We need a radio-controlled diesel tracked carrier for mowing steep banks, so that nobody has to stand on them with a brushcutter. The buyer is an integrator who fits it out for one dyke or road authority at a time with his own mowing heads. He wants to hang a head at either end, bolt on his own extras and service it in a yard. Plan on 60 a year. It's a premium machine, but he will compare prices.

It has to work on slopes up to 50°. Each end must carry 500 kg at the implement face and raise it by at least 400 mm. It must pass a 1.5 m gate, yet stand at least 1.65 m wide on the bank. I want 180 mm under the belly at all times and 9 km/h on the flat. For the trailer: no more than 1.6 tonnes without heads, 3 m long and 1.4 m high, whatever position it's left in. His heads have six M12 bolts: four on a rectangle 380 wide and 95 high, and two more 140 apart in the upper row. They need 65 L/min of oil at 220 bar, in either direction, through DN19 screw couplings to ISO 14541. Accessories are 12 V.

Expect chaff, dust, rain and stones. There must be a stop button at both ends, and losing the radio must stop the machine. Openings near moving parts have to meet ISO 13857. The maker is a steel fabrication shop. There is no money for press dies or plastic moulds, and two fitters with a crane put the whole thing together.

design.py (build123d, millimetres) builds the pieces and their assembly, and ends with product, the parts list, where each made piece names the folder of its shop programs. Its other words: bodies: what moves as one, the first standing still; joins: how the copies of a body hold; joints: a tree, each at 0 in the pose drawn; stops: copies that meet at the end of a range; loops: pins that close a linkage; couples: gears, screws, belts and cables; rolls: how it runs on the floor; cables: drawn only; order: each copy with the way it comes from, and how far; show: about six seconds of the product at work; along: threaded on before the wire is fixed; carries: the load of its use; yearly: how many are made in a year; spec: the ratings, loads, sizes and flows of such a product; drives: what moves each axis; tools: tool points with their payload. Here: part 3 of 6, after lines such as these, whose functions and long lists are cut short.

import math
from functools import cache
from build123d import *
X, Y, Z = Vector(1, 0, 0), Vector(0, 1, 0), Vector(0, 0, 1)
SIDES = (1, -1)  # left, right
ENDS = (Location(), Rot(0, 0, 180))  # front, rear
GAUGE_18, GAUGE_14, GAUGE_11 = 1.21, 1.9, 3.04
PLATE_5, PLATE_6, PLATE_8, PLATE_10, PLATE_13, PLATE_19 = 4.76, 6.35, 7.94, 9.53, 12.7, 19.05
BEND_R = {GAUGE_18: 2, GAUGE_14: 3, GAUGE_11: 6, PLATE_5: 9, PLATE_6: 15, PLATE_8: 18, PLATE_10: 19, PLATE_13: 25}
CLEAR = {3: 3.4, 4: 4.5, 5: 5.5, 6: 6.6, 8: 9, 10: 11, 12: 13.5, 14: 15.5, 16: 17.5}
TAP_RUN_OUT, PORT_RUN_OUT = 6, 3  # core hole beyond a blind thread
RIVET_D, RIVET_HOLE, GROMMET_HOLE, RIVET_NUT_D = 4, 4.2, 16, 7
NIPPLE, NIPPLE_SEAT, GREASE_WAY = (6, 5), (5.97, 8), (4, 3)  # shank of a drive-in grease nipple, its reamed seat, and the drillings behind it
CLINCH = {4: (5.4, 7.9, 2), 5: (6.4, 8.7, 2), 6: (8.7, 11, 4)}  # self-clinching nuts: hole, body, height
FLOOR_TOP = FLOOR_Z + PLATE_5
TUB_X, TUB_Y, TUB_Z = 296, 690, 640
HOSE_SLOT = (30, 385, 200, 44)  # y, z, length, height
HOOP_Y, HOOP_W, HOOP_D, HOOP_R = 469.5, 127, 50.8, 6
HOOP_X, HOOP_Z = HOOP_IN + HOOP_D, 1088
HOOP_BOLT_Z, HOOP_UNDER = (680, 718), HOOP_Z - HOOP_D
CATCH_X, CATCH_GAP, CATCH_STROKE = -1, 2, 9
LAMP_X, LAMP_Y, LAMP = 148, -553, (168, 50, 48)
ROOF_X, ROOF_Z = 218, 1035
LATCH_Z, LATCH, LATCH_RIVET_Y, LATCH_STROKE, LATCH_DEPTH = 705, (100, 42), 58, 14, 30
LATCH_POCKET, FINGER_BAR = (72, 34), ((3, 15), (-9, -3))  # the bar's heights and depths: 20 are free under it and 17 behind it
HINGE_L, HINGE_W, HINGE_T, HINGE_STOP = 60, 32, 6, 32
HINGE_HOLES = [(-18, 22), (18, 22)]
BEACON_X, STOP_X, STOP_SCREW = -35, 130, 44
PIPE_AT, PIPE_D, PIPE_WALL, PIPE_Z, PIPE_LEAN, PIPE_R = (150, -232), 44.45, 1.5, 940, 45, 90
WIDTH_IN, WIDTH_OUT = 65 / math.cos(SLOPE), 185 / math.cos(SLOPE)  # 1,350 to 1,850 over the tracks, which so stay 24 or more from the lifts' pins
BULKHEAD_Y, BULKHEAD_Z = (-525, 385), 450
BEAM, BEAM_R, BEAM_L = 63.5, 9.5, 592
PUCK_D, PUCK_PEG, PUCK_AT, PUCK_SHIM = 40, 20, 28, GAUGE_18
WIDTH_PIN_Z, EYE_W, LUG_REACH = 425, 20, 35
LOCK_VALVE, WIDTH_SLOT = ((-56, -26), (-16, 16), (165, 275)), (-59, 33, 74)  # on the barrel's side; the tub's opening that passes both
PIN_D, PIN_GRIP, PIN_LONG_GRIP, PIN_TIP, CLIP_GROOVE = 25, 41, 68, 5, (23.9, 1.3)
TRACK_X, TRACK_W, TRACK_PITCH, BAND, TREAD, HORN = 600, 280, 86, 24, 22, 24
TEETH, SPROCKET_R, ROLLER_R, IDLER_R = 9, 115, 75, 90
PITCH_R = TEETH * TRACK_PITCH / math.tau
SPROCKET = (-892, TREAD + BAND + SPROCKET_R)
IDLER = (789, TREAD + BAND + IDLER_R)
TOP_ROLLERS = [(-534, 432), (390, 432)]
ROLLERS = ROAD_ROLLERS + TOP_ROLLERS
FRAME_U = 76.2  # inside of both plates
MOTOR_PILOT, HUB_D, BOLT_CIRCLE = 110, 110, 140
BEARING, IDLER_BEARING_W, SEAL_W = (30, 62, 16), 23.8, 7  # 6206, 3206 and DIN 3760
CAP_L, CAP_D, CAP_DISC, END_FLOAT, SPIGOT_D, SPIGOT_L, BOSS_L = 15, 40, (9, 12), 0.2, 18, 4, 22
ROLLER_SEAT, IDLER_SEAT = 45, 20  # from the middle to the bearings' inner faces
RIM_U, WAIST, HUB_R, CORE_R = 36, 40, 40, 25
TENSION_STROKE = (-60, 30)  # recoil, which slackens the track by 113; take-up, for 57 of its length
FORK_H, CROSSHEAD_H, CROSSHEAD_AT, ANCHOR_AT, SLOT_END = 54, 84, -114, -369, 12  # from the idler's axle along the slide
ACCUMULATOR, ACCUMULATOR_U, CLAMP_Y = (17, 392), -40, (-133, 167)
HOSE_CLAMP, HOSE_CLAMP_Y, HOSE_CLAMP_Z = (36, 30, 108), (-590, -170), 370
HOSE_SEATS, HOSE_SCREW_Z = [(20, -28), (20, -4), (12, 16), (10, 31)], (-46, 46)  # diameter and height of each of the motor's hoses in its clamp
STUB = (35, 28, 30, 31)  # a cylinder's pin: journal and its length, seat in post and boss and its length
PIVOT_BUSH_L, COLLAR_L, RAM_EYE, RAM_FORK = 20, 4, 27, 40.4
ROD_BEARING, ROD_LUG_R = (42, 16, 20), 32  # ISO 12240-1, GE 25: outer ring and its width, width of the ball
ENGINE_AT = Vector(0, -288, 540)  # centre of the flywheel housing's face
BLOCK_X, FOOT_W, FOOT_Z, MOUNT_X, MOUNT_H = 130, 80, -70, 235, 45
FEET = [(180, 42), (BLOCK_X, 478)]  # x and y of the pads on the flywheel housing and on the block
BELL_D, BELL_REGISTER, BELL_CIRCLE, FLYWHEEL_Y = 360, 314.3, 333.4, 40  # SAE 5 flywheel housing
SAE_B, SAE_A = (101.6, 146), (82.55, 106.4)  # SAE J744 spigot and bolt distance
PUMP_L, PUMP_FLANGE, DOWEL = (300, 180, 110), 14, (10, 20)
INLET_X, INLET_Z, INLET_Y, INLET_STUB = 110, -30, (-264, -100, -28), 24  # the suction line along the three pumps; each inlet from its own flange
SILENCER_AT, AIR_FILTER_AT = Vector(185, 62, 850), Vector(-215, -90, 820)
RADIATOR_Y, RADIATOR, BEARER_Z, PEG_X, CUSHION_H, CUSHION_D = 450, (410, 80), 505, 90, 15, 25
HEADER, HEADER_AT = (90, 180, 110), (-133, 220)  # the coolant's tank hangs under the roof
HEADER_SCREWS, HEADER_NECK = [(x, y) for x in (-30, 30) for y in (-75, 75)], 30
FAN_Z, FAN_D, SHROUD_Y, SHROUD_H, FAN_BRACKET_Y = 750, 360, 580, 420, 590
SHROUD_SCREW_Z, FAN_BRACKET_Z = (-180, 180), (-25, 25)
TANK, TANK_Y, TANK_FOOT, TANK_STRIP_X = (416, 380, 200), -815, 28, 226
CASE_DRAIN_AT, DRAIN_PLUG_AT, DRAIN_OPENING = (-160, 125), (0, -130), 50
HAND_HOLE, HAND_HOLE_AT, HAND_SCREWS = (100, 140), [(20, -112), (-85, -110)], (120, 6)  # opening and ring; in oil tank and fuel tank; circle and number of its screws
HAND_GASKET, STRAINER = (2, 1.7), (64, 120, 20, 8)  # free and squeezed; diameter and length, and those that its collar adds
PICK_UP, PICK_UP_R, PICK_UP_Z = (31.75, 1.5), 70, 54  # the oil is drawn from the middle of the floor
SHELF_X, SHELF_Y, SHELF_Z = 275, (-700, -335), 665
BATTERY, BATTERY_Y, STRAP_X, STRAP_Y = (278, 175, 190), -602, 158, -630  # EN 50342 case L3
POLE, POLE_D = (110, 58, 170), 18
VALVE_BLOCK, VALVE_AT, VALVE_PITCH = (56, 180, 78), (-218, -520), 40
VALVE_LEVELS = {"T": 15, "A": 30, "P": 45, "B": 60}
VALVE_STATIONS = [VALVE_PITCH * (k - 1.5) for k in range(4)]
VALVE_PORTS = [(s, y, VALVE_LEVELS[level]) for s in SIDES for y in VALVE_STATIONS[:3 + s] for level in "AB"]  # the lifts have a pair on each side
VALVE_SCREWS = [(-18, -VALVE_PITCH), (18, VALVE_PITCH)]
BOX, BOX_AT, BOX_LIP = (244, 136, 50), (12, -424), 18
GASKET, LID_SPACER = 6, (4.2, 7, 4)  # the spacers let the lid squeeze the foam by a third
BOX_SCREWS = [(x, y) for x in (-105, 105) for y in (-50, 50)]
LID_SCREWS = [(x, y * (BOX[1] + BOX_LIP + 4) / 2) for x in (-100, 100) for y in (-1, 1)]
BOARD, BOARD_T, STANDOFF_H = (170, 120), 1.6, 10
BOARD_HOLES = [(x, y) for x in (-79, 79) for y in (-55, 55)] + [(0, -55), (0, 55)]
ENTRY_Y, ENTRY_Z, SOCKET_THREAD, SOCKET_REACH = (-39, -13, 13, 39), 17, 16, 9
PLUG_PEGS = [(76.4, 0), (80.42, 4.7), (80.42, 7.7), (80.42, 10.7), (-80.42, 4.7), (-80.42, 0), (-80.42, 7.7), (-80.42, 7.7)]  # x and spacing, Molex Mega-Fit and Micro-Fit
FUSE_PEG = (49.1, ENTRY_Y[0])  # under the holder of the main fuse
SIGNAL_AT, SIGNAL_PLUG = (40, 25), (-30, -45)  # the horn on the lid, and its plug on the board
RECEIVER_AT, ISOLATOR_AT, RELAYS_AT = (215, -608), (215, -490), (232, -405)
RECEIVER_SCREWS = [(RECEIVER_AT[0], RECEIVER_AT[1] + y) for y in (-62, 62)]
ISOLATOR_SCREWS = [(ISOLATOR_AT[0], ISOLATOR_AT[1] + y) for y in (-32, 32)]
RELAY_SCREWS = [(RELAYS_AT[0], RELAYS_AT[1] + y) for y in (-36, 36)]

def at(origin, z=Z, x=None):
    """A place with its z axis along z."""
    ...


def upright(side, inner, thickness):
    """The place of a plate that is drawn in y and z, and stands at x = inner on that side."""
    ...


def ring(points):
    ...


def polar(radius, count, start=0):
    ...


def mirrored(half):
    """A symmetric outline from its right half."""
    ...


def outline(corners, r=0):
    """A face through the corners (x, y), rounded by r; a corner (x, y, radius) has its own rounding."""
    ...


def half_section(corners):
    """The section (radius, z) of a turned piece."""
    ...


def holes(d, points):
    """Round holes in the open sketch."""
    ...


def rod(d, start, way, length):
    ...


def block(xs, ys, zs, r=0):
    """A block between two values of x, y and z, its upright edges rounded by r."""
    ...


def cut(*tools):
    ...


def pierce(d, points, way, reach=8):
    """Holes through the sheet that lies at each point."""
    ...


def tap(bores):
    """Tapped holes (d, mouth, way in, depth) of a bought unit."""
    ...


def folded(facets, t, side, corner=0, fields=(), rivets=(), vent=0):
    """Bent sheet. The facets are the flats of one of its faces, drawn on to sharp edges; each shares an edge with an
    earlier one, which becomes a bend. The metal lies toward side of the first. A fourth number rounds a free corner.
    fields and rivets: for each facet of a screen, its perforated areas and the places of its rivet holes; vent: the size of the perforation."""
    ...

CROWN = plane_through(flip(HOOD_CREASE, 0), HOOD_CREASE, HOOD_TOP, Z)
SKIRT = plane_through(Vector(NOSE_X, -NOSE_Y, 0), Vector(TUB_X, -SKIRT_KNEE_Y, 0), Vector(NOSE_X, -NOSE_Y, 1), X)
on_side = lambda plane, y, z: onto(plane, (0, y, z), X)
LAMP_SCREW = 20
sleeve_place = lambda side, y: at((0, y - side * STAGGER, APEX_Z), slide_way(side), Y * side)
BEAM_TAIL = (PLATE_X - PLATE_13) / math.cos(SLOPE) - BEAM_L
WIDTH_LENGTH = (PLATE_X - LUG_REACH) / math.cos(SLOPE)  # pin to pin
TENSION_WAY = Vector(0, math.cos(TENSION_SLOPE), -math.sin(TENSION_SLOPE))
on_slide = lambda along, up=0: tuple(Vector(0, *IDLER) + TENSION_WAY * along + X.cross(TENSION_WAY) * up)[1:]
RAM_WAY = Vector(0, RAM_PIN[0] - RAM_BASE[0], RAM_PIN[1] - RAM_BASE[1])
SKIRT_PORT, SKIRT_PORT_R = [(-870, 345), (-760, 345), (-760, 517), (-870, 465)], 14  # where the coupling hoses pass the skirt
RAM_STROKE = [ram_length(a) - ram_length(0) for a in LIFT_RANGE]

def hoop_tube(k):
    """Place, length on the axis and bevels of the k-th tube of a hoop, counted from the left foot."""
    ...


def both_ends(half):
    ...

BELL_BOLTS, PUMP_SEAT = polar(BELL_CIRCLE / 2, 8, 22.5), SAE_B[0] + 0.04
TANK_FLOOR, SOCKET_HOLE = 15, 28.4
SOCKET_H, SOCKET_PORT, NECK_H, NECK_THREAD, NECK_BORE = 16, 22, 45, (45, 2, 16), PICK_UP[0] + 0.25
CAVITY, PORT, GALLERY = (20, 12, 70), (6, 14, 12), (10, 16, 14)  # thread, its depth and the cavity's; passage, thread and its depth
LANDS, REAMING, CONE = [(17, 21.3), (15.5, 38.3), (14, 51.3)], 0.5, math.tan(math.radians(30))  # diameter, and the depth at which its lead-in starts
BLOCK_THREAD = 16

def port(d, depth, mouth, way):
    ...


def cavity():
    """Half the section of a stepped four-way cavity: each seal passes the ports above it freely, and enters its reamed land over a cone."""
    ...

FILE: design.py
@cache
def make_valve_block():
    """Four screw-in 4/3 valves; pressure and tank galleries run through all cavities."""
    w, length, h = VALVE_BLOCK
    with BuildPart() as manifold:
        Box(w, length, h, align=(Align.CENTER, Align.CENTER, Align.MIN))
        cut(*[Pos(0, y, h) * Solid.revolve(cavity(), 360, Axis.Z) for y in VALVE_STATIONS])
        for s, y, z in VALVE_PORTS:
            cut(rod(PORT[0], (s * w / 2, y, z), -X * s, w / 2))
            port(*PORT[1:], (s * w / 2, y, z), -X * s)
        for z in (VALVE_LEVELS["P"], VALVE_LEVELS["T"]):
            cut(rod(GALLERY[0], (0, -length / 2, z), Y, length))
            for s in SIDES:
                port(*GALLERY[1:], (0, s * length / 2, z), -Y * s)
        cut(*[rod(d, (*p, 0), Z, depth) for p in VALVE_SCREWS for d, depth in ((8, BLOCK_THREAD), (6.8, BLOCK_THREAD + TAP_RUN_OUT))])
    return manifold.part


@cache
def make_control_box():
    """A channel with a lip on each wall; its two ends are seam-welded on."""
    w, d, h = BOX[0] / 2 - PLATE_5, BOX[1] / 2, BOX[2]
    line = mirrored([(d + BOX_LIP, h), (d, h), (d, 0)])
    with BuildPart() as box:
        add(folded([[(-w, *p), (w, *p), (w, *q), (-w, *q)] for p, q in zip(line, line[1:])], GAUGE_14, Z))
        pierce(5, [(*p, 0) for p in BOX_SCREWS], Z)
        pierce(4.2, [(*p, 0) for p in BOARD_HOLES], Z)
        pierce(CLINCH[4][0], [(*p, h) for p in LID_SCREWS], Z)
    return box.part


@cache
def make_box_end():
    """Closes the channel up to the gasket, and is tapped for four sockets."""
    d, top = BOX[1] / 2, BOX[2] + GAUGE_14
    with BuildPart() as end:
        with BuildSketch():
            add(outline(mirrored([(d, 0, BEND_R[GAUGE_14] + GAUGE_14), (d, top - 12), (d + BOX_LIP, top - 5), (d + BOX_LIP, top)])))
            holes(SOCKET_THREAD, [(y, ENTRY_Z) for y in ENTRY_Y])
        extrude(amount=PLATE_5)
    return end.part


@cache
def make_box_lid():
    with BuildPart() as lid:
        with BuildSketch():
            RectangleRounded(BOX[0] + 6, BOX[1] + 2 * BOX_LIP, 5)
            holes(CLEAR[4], LID_SCREWS)
            holes(10.5, [SIGNAL_AT])
        extrude(amount=GAUGE_14)
    return lid.part


@cache
def make_box_gasket():
    with BuildPart() as gasket:
        with BuildSketch():
            RectangleRounded(BOX[0] + 6, BOX[1] + 2 * BOX_LIP, 5)
            RectangleRounded(BOX[0] - 12, BOX[1] - 6, 4, mode=Mode.SUBTRACT)
            holes(LID_SPACER[1], LID_SCREWS)
        extrude(amount=GASKET)
    return gasket.part


@cache
def make_controller_board():
    with BuildPart() as board:
        with BuildSketch():
            Rectangle(*BOARD)
            holes(3.2, BOARD_HOLES)
            holes(2.4, [FUSE_PEG])
            holes(3, sorted({(x, y + s * spacing / 2) for (x, spacing), y in zip(PLUG_PEGS, ENTRY_Y * 2) for s in SIDES}))
        extrude(amount=BOARD_T)
    return board.part


# ---------------------------------------------------------------- Standard parts

HEXAGON = {5: (8, 4.7), 6: (10, 4), 8: (13, 5.3), 10: (16, 6.4), 12: (18, 7.5), 16: (24, 10)}  # across flats, head height
WASHER = {8: (8.4, 16, 1.6), 12: (13, 24, 2.5)}
WASHER_T, HEAVY_WASHER = WASHER[12][2], (13, 30, 6)


def hexagon(af, z0, z1):
    return Solid.extrude(Pos(0, 0, z0) * outline(polar(af / math.sqrt(3), 6)), Z * (z1 - z0))


def disc(d, z0, z1):
    return rod(d, (0, 0, z0), Z, z1 - z0)


def spline(d, start, way, length):
    """SAE 13-tooth spline, with straight flanks."""
    teeth = [p for pair in zip(polar(d / 2, 13), polar(d / 2 - 2, 13, 180 / 13)) for p in pair]
    return Solid.extrude(Plane(origin=start, x_dir=X, z_dir=way) * outline(teeth), way * length)


@cache
def make_bolt(d, length):
    with BuildPart() as bolt:
        add([hexagon(HEXAGON[d][0], 0, HEXAGON[d][1]), disc(d, -length, 0)])
    return bolt.part


@cache
def make_cap_screw(d, length):
    with BuildPart() as screw:
        add([disc({3: 5.5, 5: 8.5, 6: 10, 8: 13, 10: 16, 12: 18, 14: 21}[d], 0, d), disc(d, -length, 0)])
        cut(hexagon(0.8 * d, 0.45 * d, d))
    return screw.part


@cache
def make_button_screw(d, length):
    r, h = {4: 3.8, 5: 4.75, 6: 5.25, 8: 7}[d], 0.55 * d
    with BuildPart() as screw:
        revolve(half_section([(0, -length), (d / 2, -length), (d / 2, 0), (r, 0), (r, 0.15 * h), (0.8 * r, 0.6 * h), (0.42 * r, h), (0, h)]), Axis.Z)
        cut(hexagon(0.6 * d, 0.3 * h, h))
    return screw.part


@cache
def make_nut(d, af, height, collar=0):
    with BuildPart() as nut:
        add([hexagon(af, 0, height), disc(0.9 * af, 0, height + collar)])
        cut(disc(d, 0, height + collar))
    return nut.part


@cache
def make_ring(bore, outside, height):
    with BuildPart() as washer:
        revolve(half_section([(bore / 2, 0), (outside / 2, 0), (outside / 2, height), (bore / 2, height)]), Axis.Z)
    return washer.part


@cache
def make_clinch_nut(d):
    shank, body, height = CLINCH[d]
    with BuildPart() as nut:
        add([disc(shank, -0.9, 0), disc(body, 0, height)])
        cut(disc(d, -0.9, height))
    return nut.part


@cache
def make_rivet_nut():
    """Flush; its body bulges behind the wall as it is set, and is drawn straight"""
    with BuildPart() as nut:
        add(disc(RIVET_NUT_D, -12, 0))
        cut(disc(5, -12, 0), disc(CLEAR[5], -4, 0))
    return nut.part


@cache
def make_pin(d, length, chamfer=0):
    """A dowel or a stud."""
    with BuildPart() as pin:
        revolve(half_section([(0, 0), *[(d / 2 - chamfer, 0)] * (chamfer > 0), (d / 2, chamfer), (d / 2, length - 1), (d / 2 - 1, length), (0, length)]), Axis.Z)
    return pin.part


@cache
def make_bearing_ring(bore, outside, h=BEARING[2]):
    """One ring of a ball bearing; the seals lie between the two."""
    a, b = bore / 2, outside / 2
    seat, back, edge = (a, b, a + 0.8) if bore == BEARING[0] else (b, a, b - 0.8)
    with BuildPart() as race:
        revolve(half_section([(edge, 0), (seat, 0.8), (seat, h - 0.8), (edge, h), (back, h), (back, 0)]), Axis.Z)
    return race.part


@cache
def make_shaft_seal():
    """Its open side faces the bearing, and is packed with grease."""
    lip, case = CAP_D / 2, BEARING[1] / 2
    with BuildPart() as seal:
        revolve(half_section([(lip, 1), (lip + 2, 1), (lip + 2, SEAL_W - 2), (case - 2, SEAL_W - 2), (case - 2, 0), (case - 0.8, 0), (case, 0.8), (case, SEAL_W), (lip, SEAL_W)]), Axis.Z)
    return seal.part


@cache
def make_rod_bearing():
    """Spherical plain bearing, so that the arm's sway doesn't bend the cylinder's rod; both rings are drawn as one"""
    (outside, width, ball), bore = ROD_BEARING, PIN_D / 2
    with BuildPart() as bearing:
        revolve(half_section(both_ends([(outside / 2, width / 2 - 0.6), (outside / 2 - 0.6, width / 2), (16, width / 2), (14.6, ball / 2), (bore, ball / 2)])), Axis.Z)
    return bearing.part


@cache
def make_nipple():
    """Funnel type, which stands only 1.5 proud."""
    r, length = NIPPLE[0] / 2, NIPPLE[1]
    with BuildPart() as nipple:
        revolve(half_section([(0, -length), (r - 0.4, -length), (r, 0.6 - length), (r, 0), (4, 0), (4, 1.5), (3, 1.5), (1, 0.3), (0, 0.3)]), Axis.Z)
    return nipple.part


@cache
def make_rivet(grip):
    head = [(3.5, 0), (2.6, 1.6), (0, 2.4)]
    with BuildPart() as rivet:
        revolve(half_section([(RIVET_D / 2, 0), *head, *[(r, -grip - z) for r, z in reversed(head)], (RIVET_D / 2, -grip)]), Axis.Z)
    return rivet.part


@cache
def make_circlip():
    with BuildPart() as clip:
        with BuildSketch():
            with Locations((0, -0.8)):
                Circle(15.2)
            Circle(CLIP_GROOVE[0] / 2, mode=Mode.SUBTRACT)
            with Locations((0, 14)):
                Rectangle(3, 8, mode=Mode.SUBTRACT)
        extrude(amount=1.2)
    return clip.part


# ---------------------------------------------------------------- Bought units of the running gear

BELT_WHEELS = [(SPROCKET, SPROCKET_R), (IDLER, IDLER_R), (TOP_ROLLERS[1], ROLLER_R), (TOP_ROLLERS[0], ROLLER_R)]


def belt_wraps():
    """For each wheel its centre, its radius, and the angles at which the track meets and leaves it."""
    leaves = []
    for (a, r), (b, q) in ring(BELT_WHEELS):
        gap = Vector(*b) - Vector(*a)
        leaves.append(math.atan2(gap.Y, gap.X) - math.acos((r - q) / gap.length))
    return [(Vector(*c), r, leaves[k - 1], leaves[k - 1] + (leaves[k] - leaves[k - 1]) % math.tau) for k, (c, r) in enumerate(BELT_WHEELS)]


def radial(angle):
    return Vector(math.cos(angle), math.sin(angle))


def belt_line(offset):
    """The track's line, so far outside its inner face; it starts under the sprocket."""
    edges = []
    for (c, r, _, leave), (d, q, meet, end) in ring(belt_wraps()):
        arc = [d + radial(a) * (q + offset) for a in (meet, (meet + end) / 2, end)]
        edges += [Edge.make_line(c + radial(leave) * (r + offset), arc[0]), Edge.make_three_point_arc(*arc)]
    return edges


@cache
def make_track():
    """Steel-cored rubber track: chevron bars outside, two rows of guide horns inside, a window at each link."""
    cord = PITCH_R - SPROCKET_R
    line = belt_line(cord)
    length = sum(e.length for e in line)
    links = round(length / TRACK_PITCH)

    def section(s, u, corners):
        s %= length
        for edge in line:
            if s <= edge.length:
                break
            s -= edge.length
        p, way = edge.position_at(s / edge.length), edge.tangent_at(s / edge.length)
        return Wire.make_polygon([p + way * a + way.cross(Z) * (h - cord) + Z * (u + du) for a, h, du in corners])

    bar = [(-19, BAND - 4, 0), (19, BAND - 4, 0), (10, BAND + TREAD - 0.4, 0), (-10, BAND + TREAD - 0.4, 0)]
    horn = lambda du: [(-20, 5, 0), (20, 5, 0), (9, -HORN, du), (-9, -HORN, du)]
    hole = [(-21, -6, 0), (21, -6, 0), (15, BAND + 3, 0), (-15, BAND + 3, 0)]
    parts, windows = [], []
    for k in range(links):
        s = k * length / links
        windows.append(Solid.make_loft([section(s, u, hole) for u in (-11, 11)], True))
        for side in SIDES:
            start = s + (side + 2) * TRACK_PITCH / 4
            parts.append(Solid.make_loft([section(start + ds, side * u, bar) for u, ds in ((TRACK_W / 2, 0), (100, -8), (57, -30), (14, -56))], True))
            parts.append(Solid.make_loft([section(s + TRACK_PITCH / 2, side * u, horn(side * du)) for u, du in ((11.5, 3), (RIM_U - 2, -7))], True))
    with BuildPart() as track:
        extrude(Pos(0, 0, -TRACK_W / 2) * Face(Wire(belt_line(BAND)), [Wire(belt_line(0))]), TRACK_W, dir=Z)
        cut(*windows)
        add(parts)
    return track.part


MOTOR_HOLES = [(12, (*p, -FRAME_U), Z, 14) for p in polar(BOLT_CIRCLE / 2, 6)]
HUB_HOLES = [(14, (*p, -PLATE_19 / 2), -Z, 24) for p in polar(BOLT_CIRCLE / 2, 5, 90)]
MOTOR_FLATS, MOTOR_PORT_U = [(43, 0)] + [(50, s * angle) for angle in (55, 100) for s in SIDES], -114  # distance and angle of the flats: the main ports, and drain and brake on either hand


@cache
def make_motor_body():
    """Flange, brake housing with the ports, and the spindle that the case turns on."""
    pilot = MOTOR_PILOT / 2
    with BuildPart() as body:
        revolve(half_section([(0, -132), (pilot - 3, -132), (pilot, -129), (pilot, -FRAME_U), (84, -FRAME_U), (84, -59), (35, -59), (35, 40), (42, 40), (42, 55), (0, 55)]), Axis.Z)
        cut(*[block((r, pilot), (-pilot, pilot), (-132, -96)).rotate(Axis.Z, angle) for r, angle in MOTOR_FLATS])
        tap(MOTOR_HOLES)
    return body.part


@cache
def make_motor_case():
    hub, face = HUB_D / 2, -PLATE_19 / 2
    with BuildPart() as case:
        revolve(half_section([(35.05, -58.5), (82, -58.5), (86, -54), (86, face), (hub, face), (hub, 86), (hub - 4, 90), (20, 90), (17, 94), (0, 94), (0, 55.1), (42.1, 55.1), (42.1, 39.9), (35.05, 39.9)]), Axis.Z)
        with Locations(*[(*p, 0) for p in polar(39, 8)]):
            add(hexagon(13, 90, 95))  # screws of the end cover
        tap(HUB_HOLES)
    return case.part


def eye(outside, bore, width, z, neck):
    """A cylinder's eye about x, with its neck reaching to the height neck."""
    add([rod(outside, (-width / 2, 0, z), X, width), block((-width / 2, width / 2), (-0.36 * outside, 0.36 * outside), sorted((z, neck)))])
    cut(rod(bore, (-width, 0, z), X, 2 * width))


PISTON = 30
WIDTH_CHAMBER = (60, 60 + PISTON + WIDTH_IN + WIDTH_OUT)
RAM_CHAMBER = (60, 60 + PISTON + RAM_STROKE[1] - RAM_STROKE[0])
TENSION_CHAMBER = (22, 22 + PISTON + TENSION_STROKE[1] - TENSION_STROKE[0])


@cache
def make_width_barrel():
    """The lock valve lies on its side, inside the hull; a pipe leads on to the rod end."""
    with BuildPart() as barrel:
        add([disc(60, 45, 385), block(*LOCK_VALVE, 3), rod(10, (-40, 0, LOCK_VALVE[2][1]), Z, 75), block((-48, -26), (-10, 10), (346, 366), 3)])
        eye(44, PIN_D + 0.1, EYE_W, 0, 45)
        cut(disc(50, *WIDTH_CHAMBER), disc(30.1, WIDTH_CHAMBER[1], 385))
    return barrel.part


@cache
def make_width_rod():
    piston = WIDTH_CHAMBER[0] + WIDTH_IN
    with BuildPart() as ram:
        add([disc(49.9, piston, piston + PISTON), disc(30, piston, WIDTH_LENGTH - 30)])
        eye(44, PIN_D + 0.1, EYE_W, WIDTH_LENGTH, WIDTH_LENGTH - 30)
    return ram.part


@cache
def make_lift_barrel():
    """Its valve holds the load; with the coil on, it opens both chambers to their hoses, and the lift floats."""
    gland = RAM_CHAMBER[1] + 26
    with BuildPart() as barrel:
        add([disc(50, 33, gland), block((-14, 14), (15, 54), (40, 82), 3), rod(26, (0, 40, 82), Z, 44)])
        eye(72, STUB[0] + 0.1, RAM_EYE, 0, 33)
        cut(disc(40, *RAM_CHAMBER), disc(25.1, RAM_CHAMBER[1], gland))
    return barrel.part


@cache
def make_lift_rod():
    piston, pin, gap = RAM_CHAMBER[0] - RAM_STROKE[0], RAM_WAY.length, ROD_BEARING[2] / 2 + 0.2
    with BuildPart() as ram:
        add([disc(39.9, piston, piston + PISTON), disc(25, piston, pin - 60)])
        eye(44, PIN_D + 0.1, RAM_FORK, pin, pin - 64)
        cut(block((-gap, gap), (-25, 25), (pin - 50, pin + 25)))
    return ram.part


TENSION_L = CROSSHEAD_AT - ANCHOR_AT
TENSION_BASE, TENSION_NOSE = [(12, (0, 0, 0), Z, 18)], [(12, (0, 0, TENSION_L), -Z, 26)]


@cache
def make_tension_barrel():
    with BuildPart() as barrel:
        add(disc(50, 0, 154))
        cut(disc(40, *TENSION_CHAMBER), disc(25.1, TENSION_CHAMBER[1], 154))
        tap(TENSION_BASE)
    return barrel.part


@cache
def make_tension_rod():
    piston = TENSION_CHAMBER[0] - TENSION_STROKE[0]
    with BuildPart() as ram:
        add([disc(39.9, piston, piston + PISTON), disc(25, piston, TENSION_L)])
        tap(TENSION_NOSE)
    return ram.part


@cache
def make_accumulator():
    with BuildPart() as accumulator:
        revolve(half_section([(0, -195), (8, -195), (8, -185), (25, -185, 6), (25, 185, 6), (10, 185), (10, 198), (0, 198)]), Axis.Z)
    return accumulator.part


CLAMP_HOLES = [(8, (-FRAME_U - ACCUMULATOR_U, y, 0), X, 20) for y in (-34, 34)]


@cache
def make_pipe_clamp():
    with BuildPart() as clamp:
        add(block((-FRAME_U - ACCUMULATOR_U, 32), (-44, 44), (-15, 15), 8))
        cut(disc(50, -15, 15))
        tap(CLAMP_HOLES)
    return clamp.part


@cache
def make_hose_clamp(*seats, nuts=0):
    depth, width, height = HOSE_CLAMP
    with BuildPart() as clamp:
        add(block((0, depth), (-width / 2, width / 2), (-height / 2, height / 2)))
        for d, z in seats:
            pierce(d, [(depth / 2, 0, z)], Y, width)
        pierce(6, [(0, 0, z) for z in HOSE_SCREW_Z], X, depth)
        pierce(CLEAR[6], [(0, 0, z) for z in HOSE_SCREW_Z], X, depth - nuts)
    return clamp.part


@cache
def make_tension_valve():
    with BuildPart() as valve:
        add([block((-20, 20), (-55, 55), (0, 30), 4), rod(24, (0, -55, 16), -Y, 70), rod(32, (0, -105, 16.5), -Y, 26), rod(20, (0, 15, 30), Z, 18), block((-5, 5), (-15, 25), (48, 54), 3)])
        pierce(CLEAR[6], [(0, y, 15) for y in (-45, 45)], Z, 16)
    return valve.part


# ---------------------------------------------------------------- Bought units of the engine bay

FLYWHEEL_HOLES = [(8, (x, FLYWHEEL_Y, z), Y, 18) for x, z in polar(85, 6)]
BELL_HOLES = [(10, (x, 0, z), Y, 22) for x, z in BELL_BOLTS]
FOOT_HOLES = [(10, (s * x, y + dy, -8), -X * s, 20) for x, y in FEET for s in SIDES for dy in (-22, 22)]
TURBO = SILENCER_AT - ENGINE_AT
SILENCER_STAY = (-150, -108)  # y, z from its flange
SILENCER_HOLES = [(8, TURBO + Z * z, Y, 14) for z in (-38, 38)] + [(8, (105, TURBO.Y + SILENCER_STAY[0], TURBO.Z + SILENCER_STAY[1]), -X, 20)]
FILTER_FOOT = (75, -92)  # x, z from its axis
FILTER_HOLES = [(8, AIR_FILTER_AT - ENGINE_AT + (FILTER_FOOT[0], y, FILTER_FOOT[1]), X, 20) for y in (-60, 60)]


@cache
def make_engine():
    """Four-cylinder turbo diesel: flywheel housing, sump, block, head, and what hangs on them."""
    with BuildPart() as engine:
        add([rod(BELL_D, (0, 0, 0), Y, 70), rod(300, (0, 70, 0), Y, 30), block((-BLOCK_X, BLOCK_X), (98, 525), (-100, 100), 6), block((-105, 105), (120, 505), (-265, -100), 30),
             block((-105, 105), (98, 525), (100, 250), 12), block((-100, 100), (105, 515), (250, 340), 12), block((-72, 72), (120, 500), (340, 415), 30), block((-110, 110), (525, 545), (-80, 200), 8)])
        add([rod(140, (0, 545, 0), Y, 24), rod(100, (0, 545, 150), Y, 24), rod(45, (0, 200, 415), Z, 18)])  # crank and water pump pulleys, oil filler
        add([block(sorted((s * 140, s * FEET[0][0])), (2, 82), (-30, 14)) for s in SIDES])  # pads of the front feet
        add([rod(85, (172, 60, 62), Y, 220), rod(48, (165, 100, 122), Y, 110), block((120, 165), (70, 98), (20, 140))])  # starter with its solenoid
        add([rod(125, (-190, 420, 140), Y, 120), rod(60, (-190, 540, 140), Y, 28), block((-140, -100), (440, 520), (120, 160))])  # alternator
        add([block((-138, -100), (130, 490), (262, 325), 10), block((-185, -105), (300, 405), (40, 190), 12), rod(76, (BLOCK_X, 370, 50), X, 85)])  # inlet manifold, injection pump, oil filter
        add([block((100, 122), (140, 490), (285, 335), 6), rod(50, (100, TURBO.Y + 45, TURBO.Z), X, 85), rod(110, TURBO, Y, 70), rod(50, TURBO + Y * 70, Y, 25), rod(115, TURBO + Y * 95, Y, 40), rod(50, TURBO + Y * 135, Y, 22)])  # exhaust manifold, turbocharger
        add([rod(24, mouth, way, 40) for _, mouth, way, _ in FILTER_HOLES] + [rod(32, (-45, 500, 375), Y, 35), rod(32, (-85, 545, 60), Y, 30), block((-30, 30), (80, 106), (262, 300), 4)])  # bosses, coolant stubs, harness socket
        add([rod(8, (-86, 125, 340), Z, 18), rod(16, (-110, 535, 45), -X, 22)])  # bleed on the head's front, and the header's way into the pump
        cut(rod(BELL_REGISTER, (0, 0, 0), Y, FLYWHEEL_Y))
        tap(FLYWHEEL_HOLES + BELL_HOLES + FOOT_HOLES + SILENCER_HOLES + FILTER_HOLES)
    return engine.part


@cache
def make_coupling():
    with BuildPart() as coupling:
        add([rod(200, (0, FLYWHEEL_Y, 0), -Y, 12), rod(70, (0, FLYWHEEL_Y, 0), -Y, 38)])
        cut(spline(22.4, (0, 0, 0), Y, FLYWHEEL_Y))
        pierce(CLEAR[8], [mouth for _, mouth, _, _ in FLYWHEEL_HOLES], Y, 13)
    return coupling.part


def pump_pad(standard, y, d):
    return [(d, (s * standard[1] / 2, y, 0), Y, 16) for s in SIDES]


TRAVEL_PAD, IMPLEMENT_PAD = pump_pad(SAE_B, -PUMP_L[0], 12), pump_pad(SAE_A, -PUMP_L[1], 10)


def pump_flange(standard, y, thickness):
    """The two-bolt flange of SAE J744, in front of the face at y."""
    ear, waist = standard[1] / 2 + 15, standard[0] / 2 + 10
    extrude(Plane.XZ.offset(-y) * outline(mirrored([(waist / 2, waist, 30), (ear, 12, 12), (ear, -12, 12), (waist / 2, -waist, 30)])), thickness)


def pump_nose(standard, d, shaft):
    pump_flange(standard, 0, PUMP_FLANGE)
    add([rod(standard[0], (0, 0, 0), Y, 9), spline(shaft, (0, 0, 0), Y, 41)])
    pierce(CLEAR[d], [(s * standard[1] / 2, 0, 0) for s in SIDES], Y, PUMP_FLANGE)


def pump_tail(standard, y, shaft):
    pump_flange(standard, y + 20, 20)
    cut(rod(standard[0] + 0.05, (0, y, 0), Y, 10), spline(shaft + 0.2, (0, y, 0), Y, 43))

def inlet(y, d, *ways):
    """A pump's suction port with its tee or elbow, whose stubs point along the stack."""
    add([rod(d, (0, y, INLET_Z), X, INLET_X), Pos(INLET_X, y, INLET_Z) * Solid.make_sphere(d / 2 + 3), *[rod(d + 2, (INLET_X, y, INLET_Z), way, INLET_STUB) for way in ways]])


@cache
def make_travel_pump():
    with BuildPart() as pump:
        add(block((-58, 58), (20 - PUMP_L[0], -PUMP_FLANGE), (-62, 62), 14))
        for y in (-85, -215):
            add([block((-35, 35), (y - 35, y + 35), (62, 96), 6), rod(34, (-85, y, 80), X, 170), block((-72, 72), (y - 42, y + 42), (-58, -18), 6)])  # servo valve, its coils, port block
        inlet(INLET_Y[0], 26, -Y)
        pump_nose(SAE_B, 12, 22.2)
        pump_tail(SAE_B, -PUMP_L[0], 22.2)
        tap(TRAVEL_PAD)
    return pump.part


@cache
def make_implement_pump():
    with BuildPart() as pump:
        add([block((-56, 56), (20 - PUMP_L[1], -PUMP_FLANGE), (-60, 60), 20), block((-60, 60), (-174, -18), (28, 72), 4)])  # with the selector for four pairs of couplings
        add([block((-28, 28), (-105, -45), (72, 100), 6), rod(34, (-75, -75, 88), X, 150), *[rod(30, (s * 24, -140, 72), Z, 42) for s in SIDES]])  # servo valve with two coils, and the selector's two
        inlet(INLET_Y[1], 28, Y, -Y)
        pump_nose(SAE_B, 12, 22.2)
        pump_tail(SAE_A, -PUMP_L[1], 15.9)
        tap(IMPLEMENT_PAD)
    return pump.part


@cache
def make_gear_pump():
    with BuildPart() as pump:
        add([block((-40, 40), (y - 47, y), (-50, 45), 8) for y in (-PUMP_FLANGE, -PUMP_FLANGE - 47)])
        add(rod(34, (0, -38, 45), Z, 50))  # unloading valve of the cylinders' section
        inlet(INLET_Y[2], 30, Y, -Y)
        pump_nose(SAE_A, 10, 15.9)
    return pump.part


MOUNT_HOLES = [(10, (0, 0, 0), Z, 18), (10, (0, 0, MOUNT_H), -Z, 18)]


@cache
def make_engine_mount():
    with BuildPart() as mount:
        revolve(half_section([(0, 0), (34, 0), (34, 4), (28, MOUNT_H / 2, 30), (34, MOUNT_H - 4), (34, MOUNT_H), (0, MOUNT_H)]), Axis.Z)
        tap(MOUNT_HOLES)
    return mount.part


@cache
def make_silencer():
    stub, foot = Vector(*PIPE_AT, SILENCER_AT.Z) - SILENCER_AT, 105 - SILENCER_AT.X
    y, z = SILENCER_STAY
    with BuildPart() as silencer:
        extrude(Plane.XZ * outline(mirrored([(12, 52, 10), (34, 0, 25), (12, -52, 10)])), 8)
        add([rod(46, (0, 0, 0), -Y, 56), rod(120, (0, -55, 0), -Y, 295), rod(PIPE_D, stub, Z, PIPE_Z - SILENCER_AT.Z)])
        add([block((foot, foot + 4), (y - 20, y + 20), (z - 16, -48)), block((foot, -25), (y - 20, y + 20), (-52, -48))])
        cut(rod(PIPE_D - 2 * PIPE_WALL, stub + Z * 20, Z, 120), rod(38, (0, 0, 0), -Y, 60))
        pierce(CLEAR[8], [(0, 0, v) for v in (-38, 38)], Y, 9)
        pierce(CLEAR[8], [(foot, y, z)], X)
    return silencer.part


@cache
def make_band_clamp():
    with BuildPart() as clamp:
        add([disc(PIPE_D + 3, -25, 25), *[rod(12, (-PIPE_D / 2 - 6, -18, z), Y, 36) for z in (-13, 13)]])
        cut(disc(PIPE_D, -25, 25))
    return clamp.part


@cache
def make_air_filter():
    x, z = FILTER_FOOT
    with BuildPart() as cleaner:
        add([rod(136, (0, -160, 0), Y, 300), rod(144, (0, -160, 0), Y, 40), rod(144, (0, -70, 0), Y, 140), rod(50, (0, 140, 0), Y, 30), rod(50, (20, -160, 0), -Y, 20), rod(90, (20, -180, 0), -Y, 30)])  # with its pre-cleaner
        add(block((x - 5, x), (-75, 75), (z - 15, 10)))
        pierce(CLEAR[8], [(x, y, z) for y in (-60, 60)], X)
    return cleaner.part


RADIATOR_Z = (BEARER_Z + CUSHION_H, HOOP_UNDER - PLATE_13 - CUSHION_H)
RADIATOR_HOLES = [(6, (s * RADIATOR[0] / 2, 20, z), -X * s, 18) for s in SIDES for z in SHROUD_SCREW_Z + FAN_BRACKET_Z]
RADIATOR_STUBS = [(32, -45, 205), (32, -85, -165), (8, -120, 244), (20, 150, 150), (20, 150, -150)]  # d, x, z: coolant in, out and bleed, oil in and out


@cache
def make_radiator():
    """Coolant and oil cores side by side; drawn about the fan's axis."""
    (w, depth), (low, high) = RADIATOR, (z - FAN_Z for z in RADIATOR_Z)
    with BuildPart() as radiator:
        extrude(Plane.XZ * outline(mirrored([(w / 2, low), (w / 2, 212), (150, high)]), 8), depth / 2, both=True)
        for y in (-depth / 2, depth / 2 - 8):
            cut(*[block((x - 8, x + 8), (y, y + 8), (-140, 180)) for x in range(-160, 130, 20)])  # between the tubes
        add([rod(14, (x, 0, z), Z * s, 22) for x in (-PEG_X, PEG_X) for z, s in ((low, -1), (high, 1))])
        add([rod(d, (x, -depth / 2, z), -Y, 25) for d, x, z in RADIATOR_STUBS])
        tap(RADIATOR_HOLES)
    return radiator.part


HEADER_HOLES = [(6, (*p, 0), -Z, 10) for p in HEADER_SCREWS]


@cache
def make_header_tank():
    """Its pressure cap, above the roof, is the highest point of the circuit. Head and radiator bleed into it all the time, and it feeds the pump's inlet from the middle of its floor."""
    w, length, h = HEADER
    with BuildPart() as tank:
        add([block((-w / 2, w / 2), (-length / 2, length / 2), (-h, 0), 12), disc(HEADER_NECK, 0, 8), disc(HEADER_NECK + 14, 8, 18), disc(16, -h - 20, -h)])
        add([rod(8, (0, s * length / 2, -30), Y * s, 15) for s in SIDES])
        tap(HEADER_HOLES)
    return tank.part


@cache
def make_cushion():
    with BuildPart() as cushion:
        revolve(half_section([(7, -8), (CUSHION_D / 2, -8), (CUSHION_D / 2 + 0.5, -6), (CUSHION_D / 2 + 0.5, 0), (22, 0), (22, CUSHION_H), (7, CUSHION_H)]), Axis.Z)
    return cushion.part


FAN_MOTOR_HOLES, FAN_SHOULDER, FAN_HUB = [(8, (s * 42, 0, 0), Z, 15) for s in SIDES], -38, 15
FAN_SHAFT_HOLE = [(8, (0, 0, FAN_SHOULDER - FAN_HUB + 0.5), Z, 22)]


@cache
def make_fan_motor():
    with BuildPart() as motor:
        add([block((-54, 54), (-34, 34), (0, 18), 20), block((-38, 38), (-42, 42), (18, 85), 12), disc(50, -8, 0), rod(34, (0, -42, 55), -Y, 55)])  # with its reversing valve
        cut(disc(18.1, -8, 60), disc(36.1, 30, 50))
        tap(FAN_MOTOR_HOLES)
    return motor.part


@cache
def make_fan_shaft():
    with BuildPart() as shaft:
        add([disc(18, FAN_SHOULDER, 59), disc(36, 30.05, 49.95), disc(15, FAN_SHOULDER - FAN_HUB + 0.5, FAN_SHOULDER)])
        cut(block((6.5, 9), (-9, 9), (FAN_SHOULDER - FAN_HUB, FAN_SHOULDER)))
        tap(FAN_SHAFT_HOLE)
    return shaft.part


@cache
def make_fan_hub():
    """The steel boss that is moulded into the wheel; it takes the shaft's flat and the screw's squeeze."""
    with BuildPart() as hub:
        add(hexagon(56, -FAN_HUB, 0))
        cut(disc(15.05, -FAN_HUB, 0) - block((6.55, 9), (-9, 9), (-FAN_HUB, 0)))
    return hub.part


@cache
def make_fan():
    blade = lambda r, chord, pitch: Plane(origin=(r, 0, -20), x_dir=Y.rotate(Axis.X, pitch), z_dir=X) * outline(mirrored([(chord / 2, -1.5), (chord / 2, 1.5)]))
    with BuildPart() as fan:
        add(disc(110, -40, 0))
        with PolarLocations(0, 7):
            add(Solid.make_loft([blade(r, chord, pitch).outer_wire() for r, chord, pitch in ((48, 44, 42), (FAN_D / 2 - 6, 88, 24))], True))
        cut(disc(80, -40, -FAN_HUB), hexagon(56, -FAN_HUB, 0))
    return fan.part


@cache
def make_screw_in(d, depth, af, *body, stem=None):
    """A unit that screws into a port: thread, hexagon, and a body of (diameter, length) steps; stem: of its dip tube."""
    with BuildPart() as unit:
        add([disc(d, -depth, 0), hexagon(af, 0, 10)])
        if stem:
            add(disc(stem[0], -stem[1], 0))
        z = 10
        for diameter, length in body:
            add(disc(diameter, z, z + length))
            z += length
    return unit.part


@cache
def make_cartridge():
    """Its nose is necked at each port, so that the galleries pass round it; the stepped lands between carry the seals."""
    thread, length, depth = CAVITY
    with BuildPart() as valve:
        add([make_screw_in(thread, length - 1, 24, (36, 40), (16, 3), (36, 40), (18, 8)), disc(11, 4 - depth, 0)])
        add([disc(d - 0.1, -start - 6, -start - 2) for d, start in LANDS])
        add(block((12, 26), (-9, 9), (42, 62), 2))  # one socket for both coils
    return valve.part


CAP_THREAD = [(NECK_THREAD[0], (0, 0, 0), -Z, 14)]


@cache
def make_filler_cap():
    with BuildPart() as cap:
        extrude(Pos(0, 0, -14) * outline(polar(33, 8), 8), 30)
        tap(CAP_THREAD)
    return cap.part


SPOUT = (42, 34, 40)  # diameter, height and reach


@cache
def make_suction_elbow():
    """A union nut on the oil tank's neck."""
    d, height, reach = SPOUT
    with BuildPart() as fitting:
        add([hexagon(55, -14, 12), disc(d + 2, 12, height + d / 2 + 2), rod(d - 6, (0, 0, height), X, reach)])
        tap(CAP_THREAD)
    return fitting.part


DRAIN_SPOUTS = [(28, 36, Y), (22, 36, X.rotate(Axis.Z, 40))]  # hose, height and heading: from the travel pump, and from the implement pump


@cache
def make_drain_head():
    """Takes the pumps' case drains past the filter, and under the oil behind the baffle."""
    with BuildPart() as fitting:
        add([hexagon(55, -14, 12), disc(44, 12, 56), *[rod(d - 4, (0, 0, z), way, SPOUT[2]) for d, z, way in DRAIN_SPOUTS]])
        tap(CAP_THREAD)
        add(disc(28, -190, 0))
    return fitting.part


@cache
def make_strainer():
    """Its rubber collar is pushed on the pick-up pipe and held by a clip, which is reached through the cleaning opening."""
    d, length, collar, rubber = STRAINER
    with BuildPart() as strainer:
        add([disc(d, -length / 2, length / 2), disc(PICK_UP[0] + rubber, length / 2, length / 2 + collar)])
        cut(disc(PICK_UP[0], length / 2, length / 2 + collar), disc(d - 4, 2 - length / 2, length / 2 - 2), disc(PICK_UP[0] - 2 * PICK_UP[1], 0, length / 2))
    return strainer.part


@cache
def make_hose_clip(d):
    """Worm-drive clip: its band, and the housing of its screw."""
    with BuildPart() as clip:
        add([disc(d + 1.6, -6, 6), rod(11, (d / 2 + 5, -12, 0), Y, 24)])
        cut(disc(d, -6, 6))
    return clip.part


@cache
def make_drain_plug():
    with BuildPart() as plug:
        add([disc(SOCKET_PORT, -14, 0), disc(27, 0, 4)])
        cut(hexagon(10, -4, 4))
    return plug.part


@cache
def make_battery():
    w, d, h = BATTERY
    with BuildPart() as battery:
        add(block((-w / 2, w / 2), (-d / 2, d / 2), (0, h), 6))
        for s in SIDES:
            cut(block(sorted((s * 85, s * w)), (30, d), (POLE[2], h)))
            add(rod(POLE_D, (s * POLE[0], *POLE[1:]), Z, 19))
    return battery.part


@cache
def make_terminal(fused):
    with BuildPart() as terminal:
        add([disc(28, 2, 16), block((0, 42 if fused else 26), (-10, 10), (2, 12))])
        if fused:
            add(block((20, 42), (-10, 10), (12, 30), 2))
        cut(disc(POLE_D, 0, 20))
    return terminal.part


@cache
def make_receiver():
    with BuildPart() as receiver:
        add([block((-36, 36), (-52, 52), (0, 48), 8), block((-14, 14), (-70, 70), (0, 4), 6), rod(20, (0, 20, 48), Z, 14), rod(10, (0, -25, 48), Z, 12)])
        pierce(CLEAR[5], [(0, y - RECEIVER_AT[1], 0) for _, y in RECEIVER_SCREWS], Z)
    return receiver.part


@cache
def make_isolator():
    with BuildPart() as isolator:
        add([disc(48, 0, 50), block((-12, 12), (-40, 40), (0, 4), 6), block((-4, 4), (-22, 22), (50, 70), 3), *[rod(10, (0, y, 28), -X, 34) for y in (-11, 11)]])
        pierce(CLEAR[5], [(0, y - ISOLATOR_AT[1], 0) for _, y in ISOLATOR_SCREWS], Z)
    return isolator.part


@cache
def make_relay_box():
    with BuildPart() as relays:
        add([block((-20, 20), (-28, 28), (0, 60), 5), block((-12, 12), (-43, 43), (0, 4), 6)])
        pierce(CLEAR[5], [(0, y - RELAYS_AT[1], 0) for _, y in RELAY_SCREWS], Z)
    return relays.part


@cache
def make_grommet(wall, hole=GROMMET_HOLE):
    r = hole / 2
    with BuildPart() as grommet:
        revolve(half_section([(5.2, 2.5), (r + 2, 2.5, 1), (r + 2, 0), (r, 0), (r, -wall), (r + 1, -wall), (r, -wall - 2.5), (5.2, -wall - 2.5)]), Axis.Z)
    return grommet.part


def edge_trim(opening, wall):
    """Rubber U-section round an opening, drawn about the middle of the sheet."""
    grown = lambda by: Face(opening.outer_wire().offset_2d(by))
    with BuildPart() as trim:
        extrude(grown(5) - grown(-1.5), wall / 2 + 1.5, both=True)
        extrude(grown(6) - opening, wall / 2, both=True, mode=Mode.SUBTRACT)
    return trim.part


@cache
def make_slot_trim():
    return edge_trim(SlotOverall(*HOSE_SLOT[2:]).face(), PLATE_5)


@cache
def make_port_trim():
    return edge_trim(outline([tuple(SKIRT.to_local_coords(on_side(SKIRT, *p)))[:2] for p in SKIRT_PORT], SKIRT_PORT_R), GAUGE_11)


@cache
def make_signal_horn():
    with BuildPart() as horn:
        revolve(half_section([(0, -10), (5, -10), (5, 0), (27, 0), (28, 22, 2), (23, 22), (9, 12), (0, 12)]), Axis.Z)
    return horn.part


# ---------------------------------------------------------------- Bought fittings of the outside


@cache
def make_hinge_leaf(pin):
    """Leaf of a friction hinge; the ribs of the two leaves meet when it is open."""
    half, knuckle, stop = HINGE_L / 2, HINGE_L / 6, (180 - HINGE_STOP) / 2
    spans = [(-half, -knuckle - 0.1), (knuckle + 0.1, half)] if pin else [(-knuckle, knuckle)]
    with BuildPart() as leaf:
        with BuildSketch(Plane.XY.offset(-HINGE_T)):
            add(outline(mirrored([(half, HINGE_T + 0.3), (half, HINGE_W, 9)])))
            holes(CLEAR[5], HINGE_HOLES)
        extrude(amount=HINGE_T)
        revolve(outline(mirrored([(half, HINGE_T + 0.3), (half, 9.5)])), Axis.X, stop)
        for a, b in spans:
            add([rod(2 * HINGE_T - 0.4, (a, 0, 0), X, b - a), block((a, b), (0, HINGE_T + 1), (1 - HINGE_T, 0))])
        add(rod(5, (-half, 0, 0), X, HINGE_L), mode=Mode.ADD if pin else Mode.SUBTRACT)
    return leaf.part


@cache
def make_latch_body():
    """Its pocket runs on upward behind the door's skin, where the finger bar goes as it is lifted."""
    (w, h), (pocket_w, pocket_h), back = (v / 2 for v in LATCH), (v / 2 for v in LATCH_POCKET), -LATCH_DEPTH - 4.1
    (_, high), (_, front) = FINGER_BAR
    top = high + LATCH_STROKE
    with BuildPart() as latch:
        add([block((-w, w), (-h, h), (back - 4, 5), 4), block((-w, w), (0, top + 3), (back - 4, -1.5), 4), block((-LATCH_RIVET_Y - 8, LATCH_RIVET_Y + 8), (-h, h), (-3, 0), 5),
             block((-15, 15), (TUB_Z + 8 - LATCH_Z, 0), (back - 4, 8 - LATCH_DEPTH))])
        cut(block((-pocket_w, pocket_w), (-pocket_h, pocket_h), (back, 5), 2), block((-pocket_w, pocket_w), (0, top), (back, front + 0.1)), block((-10.1, 10.1), (-LATCH_Z, 0), (back, 4.1 - LATCH_DEPTH)))
        pierce(RIVET_HOLE, [(x, 0, 0) for x in (-LATCH_RIVET_Y, LATCH_RIVET_Y)], Z)
    return latch.part


@cache
def make_latch_bolt():
    """The fingers hook under and behind the bar: they lift the bolt, and pull the door open by it."""
    tip, half, low, ((under, high), (behind, front)) = TUB_Z - 11 - LATCH_Z, LATCH_POCKET[0] / 2 - 0.2, -LATCH_POCKET[1] / 2, FINGER_BAR
    back, slide = -LATCH_DEPTH - 4, 4 - LATCH_DEPTH
    with BuildPart() as bolt:
        extrude(Plane.YZ * outline([(0, back), (tip + 7, back), (tip, slide - 1), (tip, slide), (0, slide)]), 10, both=True)
        add([block((-half, half), (low, high), (back, slide), 2), block((-half, half), (under, high), (back, front), 2)])
        cut(block((4 - half, half - 4), (under, high), (slide, behind)))
    return bolt.part


@cache
def make_plunger_body():
    with BuildPart() as body:
        add([disc(12, -PLATE_13, 0), hexagon(14, 0, 22)])
        cut(disc(6.1, -PLATE_13, 22), disc(9.1, 4, 8 + CATCH_STROKE))
    return body.part


@cache
def make_plunger_pin():
    tip = -PLATE_13 - CATCH_STROKE
    with BuildPart() as pin:
        revolve(half_section([(0, tip), (2.2, tip), (3, tip + 0.8), (3, 4), (4.5, 4), (4.5, 8), (3, 8), (3, 22.5), (6, 22.5), (6, 30), (12.5, 34), (12.5, 40, 2), (0, 40)]), Axis.Z)
    return pin.part


LAMP_HOLES = [(5, (x, 0, 0), CROWN.z_dir, 8) for x in (-LAMP_SCREW, LAMP_SCREW)]
LAMP_FACE, LAMP_RISE, LENS = -100, 4, (146, 28, 5)


@cache
def make_lamp():
    w, depth, h = LAMP
    with BuildPart() as lamp:
        with BuildSketch(Plane.XZ.offset(-LAMP_FACE)):
            with Locations((0, LAMP_RISE)):
                RectangleRounded(w, h, 10)
        extrude(amount=-depth)
        with BuildSketch(Plane.XZ.offset(-LAMP_FACE)):
            with Locations((0, LAMP_RISE)):
                RectangleRounded(*LENS[:2], 5)
        extrude(amount=-LENS[2], mode=Mode.SUBTRACT)
        cut(*[block((x - 2, x + 2), (LAMP_FACE + depth - 12, LAMP_FACE + depth), (-h, h)) for x in (-70, -58, -46, -34, -22, 22, 34, 46, 58, 70)])  # cooling fins
        add(at((0, 0, 0), CROWN.z_dir, X) * block((-30, 30), (-11, 11), (0, 10), 5))
        extrude(Plane.YZ * outline([(LAMP_FACE + depth - 2, -8), (-8, 2), (-2, 8), (LAMP_FACE + depth - 2, 12)]), 12, both=True)
        tap(LAMP_HOLES)
    return lamp.part


@cache
def make_lamp_lens():
    with BuildPart() as lens:
        add(block((-LENS[0] / 2, LENS[0] / 2), (-LENS[1] / 2, LENS[1] / 2), (0, LENS[2]), 5))
        with Locations((0, 0, LENS[2] - 1)), GridLocations(LENS[0] / 6, 0, 6, 1):
            Cone(7, 10.5, 2, mode=Mode.SUBTRACT)
    return lens.part


STOP_H, STOP_SEAT = 28, 10


def counterbores():
    for x in (-STOP_SCREW, STOP_SCREW):
        cut(rod(CLEAR[5], (x, 0, 0), Z, STOP_SEAT), rod(10, (x, 0, STOP_SEAT), Z, 50))


@cache
def make_stop_box():
    with BuildPart() as housing:
        add(block((-56, 56), (-36, 36), (0, STOP_H), 12))
        fillet(housing.faces().sort_by(Axis.Z)[-1].edges(), 5)
        cut(disc(22, STOP_H - 15, STOP_H))
        counterbores()
    return housing.part


@cache
def make_stop_button():
    with BuildPart() as button:
        revolve(half_section([(0, -15), (11, -15), (11, 0), (16, 0), (16, 18), (21, 22), (21, 36, 4), (0, 36)]), Axis.Z)
    return button.part


@cache
def make_beacon():
    with BuildPart() as beacon:
        revolve(half_section([(0, 0), (62, 0), (62, 14, 8), (44, 38, 40), (0, 41)]), Axis.Z)
        counterbores()
    return beacon.part


@cache
def make_aerial():
    with BuildPart() as aerial:
        revolve(half_section([(0, -10), (5, -10), (5, 0), (13, 0), (13, 8), (8, 14), (9.5, 70, 5), (0, 70)]), Axis.Z)
    return aerial.part


COUPLER_STUD = {24: 32, 16: 26}  # thread and length
ELBOWS = {24: (30, 19, 18, 26), 16: (22, 12, 13, 18)}  # nut across flats, tube, its bend's radius, and ferrule


@cache
def make_hose_elbow(d):
    """A hose's swivel end, on the tail of a coupling; it leaves along x."""
    af, tube, r, ferrule = ELBOWS[d]
    with BuildPart() as elbow:
        add([hexagon(af, -10, 6), rod(ferrule, (r, 0, 6 + r), X, ferrule)])
        with BuildSketch(Plane.XY.offset(6)):
            Circle(tube / 2)
        revolve(axis=Axis((r, 0, 6), Y), revolution_arc=90)
        cut(disc(d, -10, 0))
    return elbow.part


CAP_NIPPLE = (40, 18)


@cache
def make_dust_cap():
    """Cap of a coupling, with the two eyes of its keeper hanging down."""
    d, h = CAP_NIPPLE
    with BuildPart() as cap:
        add(Pos(0, 0, 14) * block((-36, 36), (-30, 32), (0, h + 2), 14))
        with BuildSketch(Plane.XY.offset(h + 10)):
            add(outline(mirrored([(30, -25), (36, -70, 30), (35, -130, 30), (22, -186, 20)])))
            holes(48, [(0, -62)])
            with Locations((0, -141)):
                SlotOverall(70, 38, rotation=90, mode=Mode.SUBTRACT)
        extrude(amount=4)
        cut(disc(d - 1.2, 10, 10 + h))  # stretches over the nipple
    return cap.part


# ---------------------------------------------------------------- Where each copy stands
# Left comes before right and front before rear, so that the first half of a list is one side's or one end's.


def crawler(side, u=0, y=0, z=0, way=1):
    """A place on a crawler unit, with its z axis outward (way = 1) or inward."""
    return at((side * (TRACK_X + u), y, z), X * (side * way), Y * side)


def crawler_plate(side, u, thickness):
    return upright(side, TRACK_X + u, thickness)


def tensioner(side, u=0, along=0, way=1):
    """The same on the tensioner's slide, which its x axis follows."""
    return at((side * (TRACK_X + u), *on_slide(along)), X * (side * way), TENSION_WAY)


def across_slide(side, along):
    return at((side * TRACK_X, *on_slide(along)), TENSION_WAY, X)


def motor_ribs(low, x, inboard):
    """A level rib on each crawler's inner plate, with its underside at that height."""
    return [at((s * x, 0, low + PLATE_8 * (s * inboard < 0)), Z * s * inboard, Y) for s in SIDES]


def at_both_ends(places):
    return [end * p for end in ENDS for p in places]


def screwed(place, bores, stack):
    """Screws for a unit's tapped holes, their heads so far from the mouths."""
    return [place * at(Vector(mouth) - way * stack, -way) for _, mouth, way, _ in bores]


ENGINE = Pos(ENGINE_AT)
TRAVEL_PUMP = ENGINE * Pos(0, -PLATE_13, 0)
IMPLEMENT_PUMP = TRAVEL_PUMP * Pos(0, -PUMP_L[0], 0)
GEAR_PUMP = IMPLEMENT_PUMP * Pos(0, -PUMP_L[1], 0)
RADIATOR_AT = Pos(0, RADIATOR_Y, FAN_Z)
HEADER_TOP = Pos(*HEADER_AT, ROOF_Z - GAUGE_14)
FAN_MOTOR = at((0, FAN_BRACKET_Y + GAUGE_11, FAN_Z), Y, X)
TANK_AT = Pos(0, TANK_Y, FLOOR_TOP)
TANK_TOP = TANK_AT * Pos(0, 0, TANK[2])
TANK_DRAINS = [end * TANK_AT * at((*DRAIN_PLUG_AT, TANK_FLOOR), -Z) for end in ENDS]
HAND_HOLES = [end * TANK_TOP * Pos(*p) for end, p in zip(ENDS, HAND_HOLE_AT)]
VALVES = Pos(*VALVE_AT, SHELF_Z)
CONTROL = Pos(*BOX_AT, SHELF_Z)
LID = CONTROL * Pos(0, 0, BOX[2] + GAUGE_14 + LID_SPACER[2])
BOARD_Z = STANDOFF_H
MOUNTS = [Pos(0, ENGINE_AT.Y + y, 0) * end for _, y in FEET for end in ENDS]
MOUNT_Z = ENGINE_AT.Z + FOOT_Z - MOUNT_H
FRONT_HOOP = Pos(0, -HOOP_Y, 0)
HOOP_SIDES = [end * FRONT_HOOP * side for end in ENDS for side in ENDS]
ROOF_FITTING = lambda x: Pos(x, -HOOP_Y, HOOP_Z)
STOPS = [ROOF_FITTING(STOP_X), HOOP_SIDES[2] * hoop_tube(1)[0] * at((0, HOOP_D / 2, hoop_tube(1)[1] / 2), Y, Z)]
WHEELS = [(p, ROLLER_SEAT, BEARING[2]) for p in ROLLERS] + [(IDLER, IDLER_SEAT, IDLER_BEARING_W)]
ROLLER_BEARINGS, IDLER_BEARINGS = ([crawler(s, way * seat, *p, way) for s in SIDES for p, seat, _ in wheels for way in SIDES] for wheels in (WHEELS[:-1], WHEELS[-1:]))
BEARING_FACES = [crawler(s, way * (seat + width), *p, way) for s in SIDES for p, seat, width in WHEELS for way in SIDES]
SLEEVES = [sleeve_place(s, y) for s in SIDES for y in BULKHEAD_Y]
PUCK_SEATS = [p * at(way * BEAM / 2 + Z * (BEAM_TAIL + PUCK_AT), way) for p in SLEEVES for way in (X, Y, -X, -Y)]
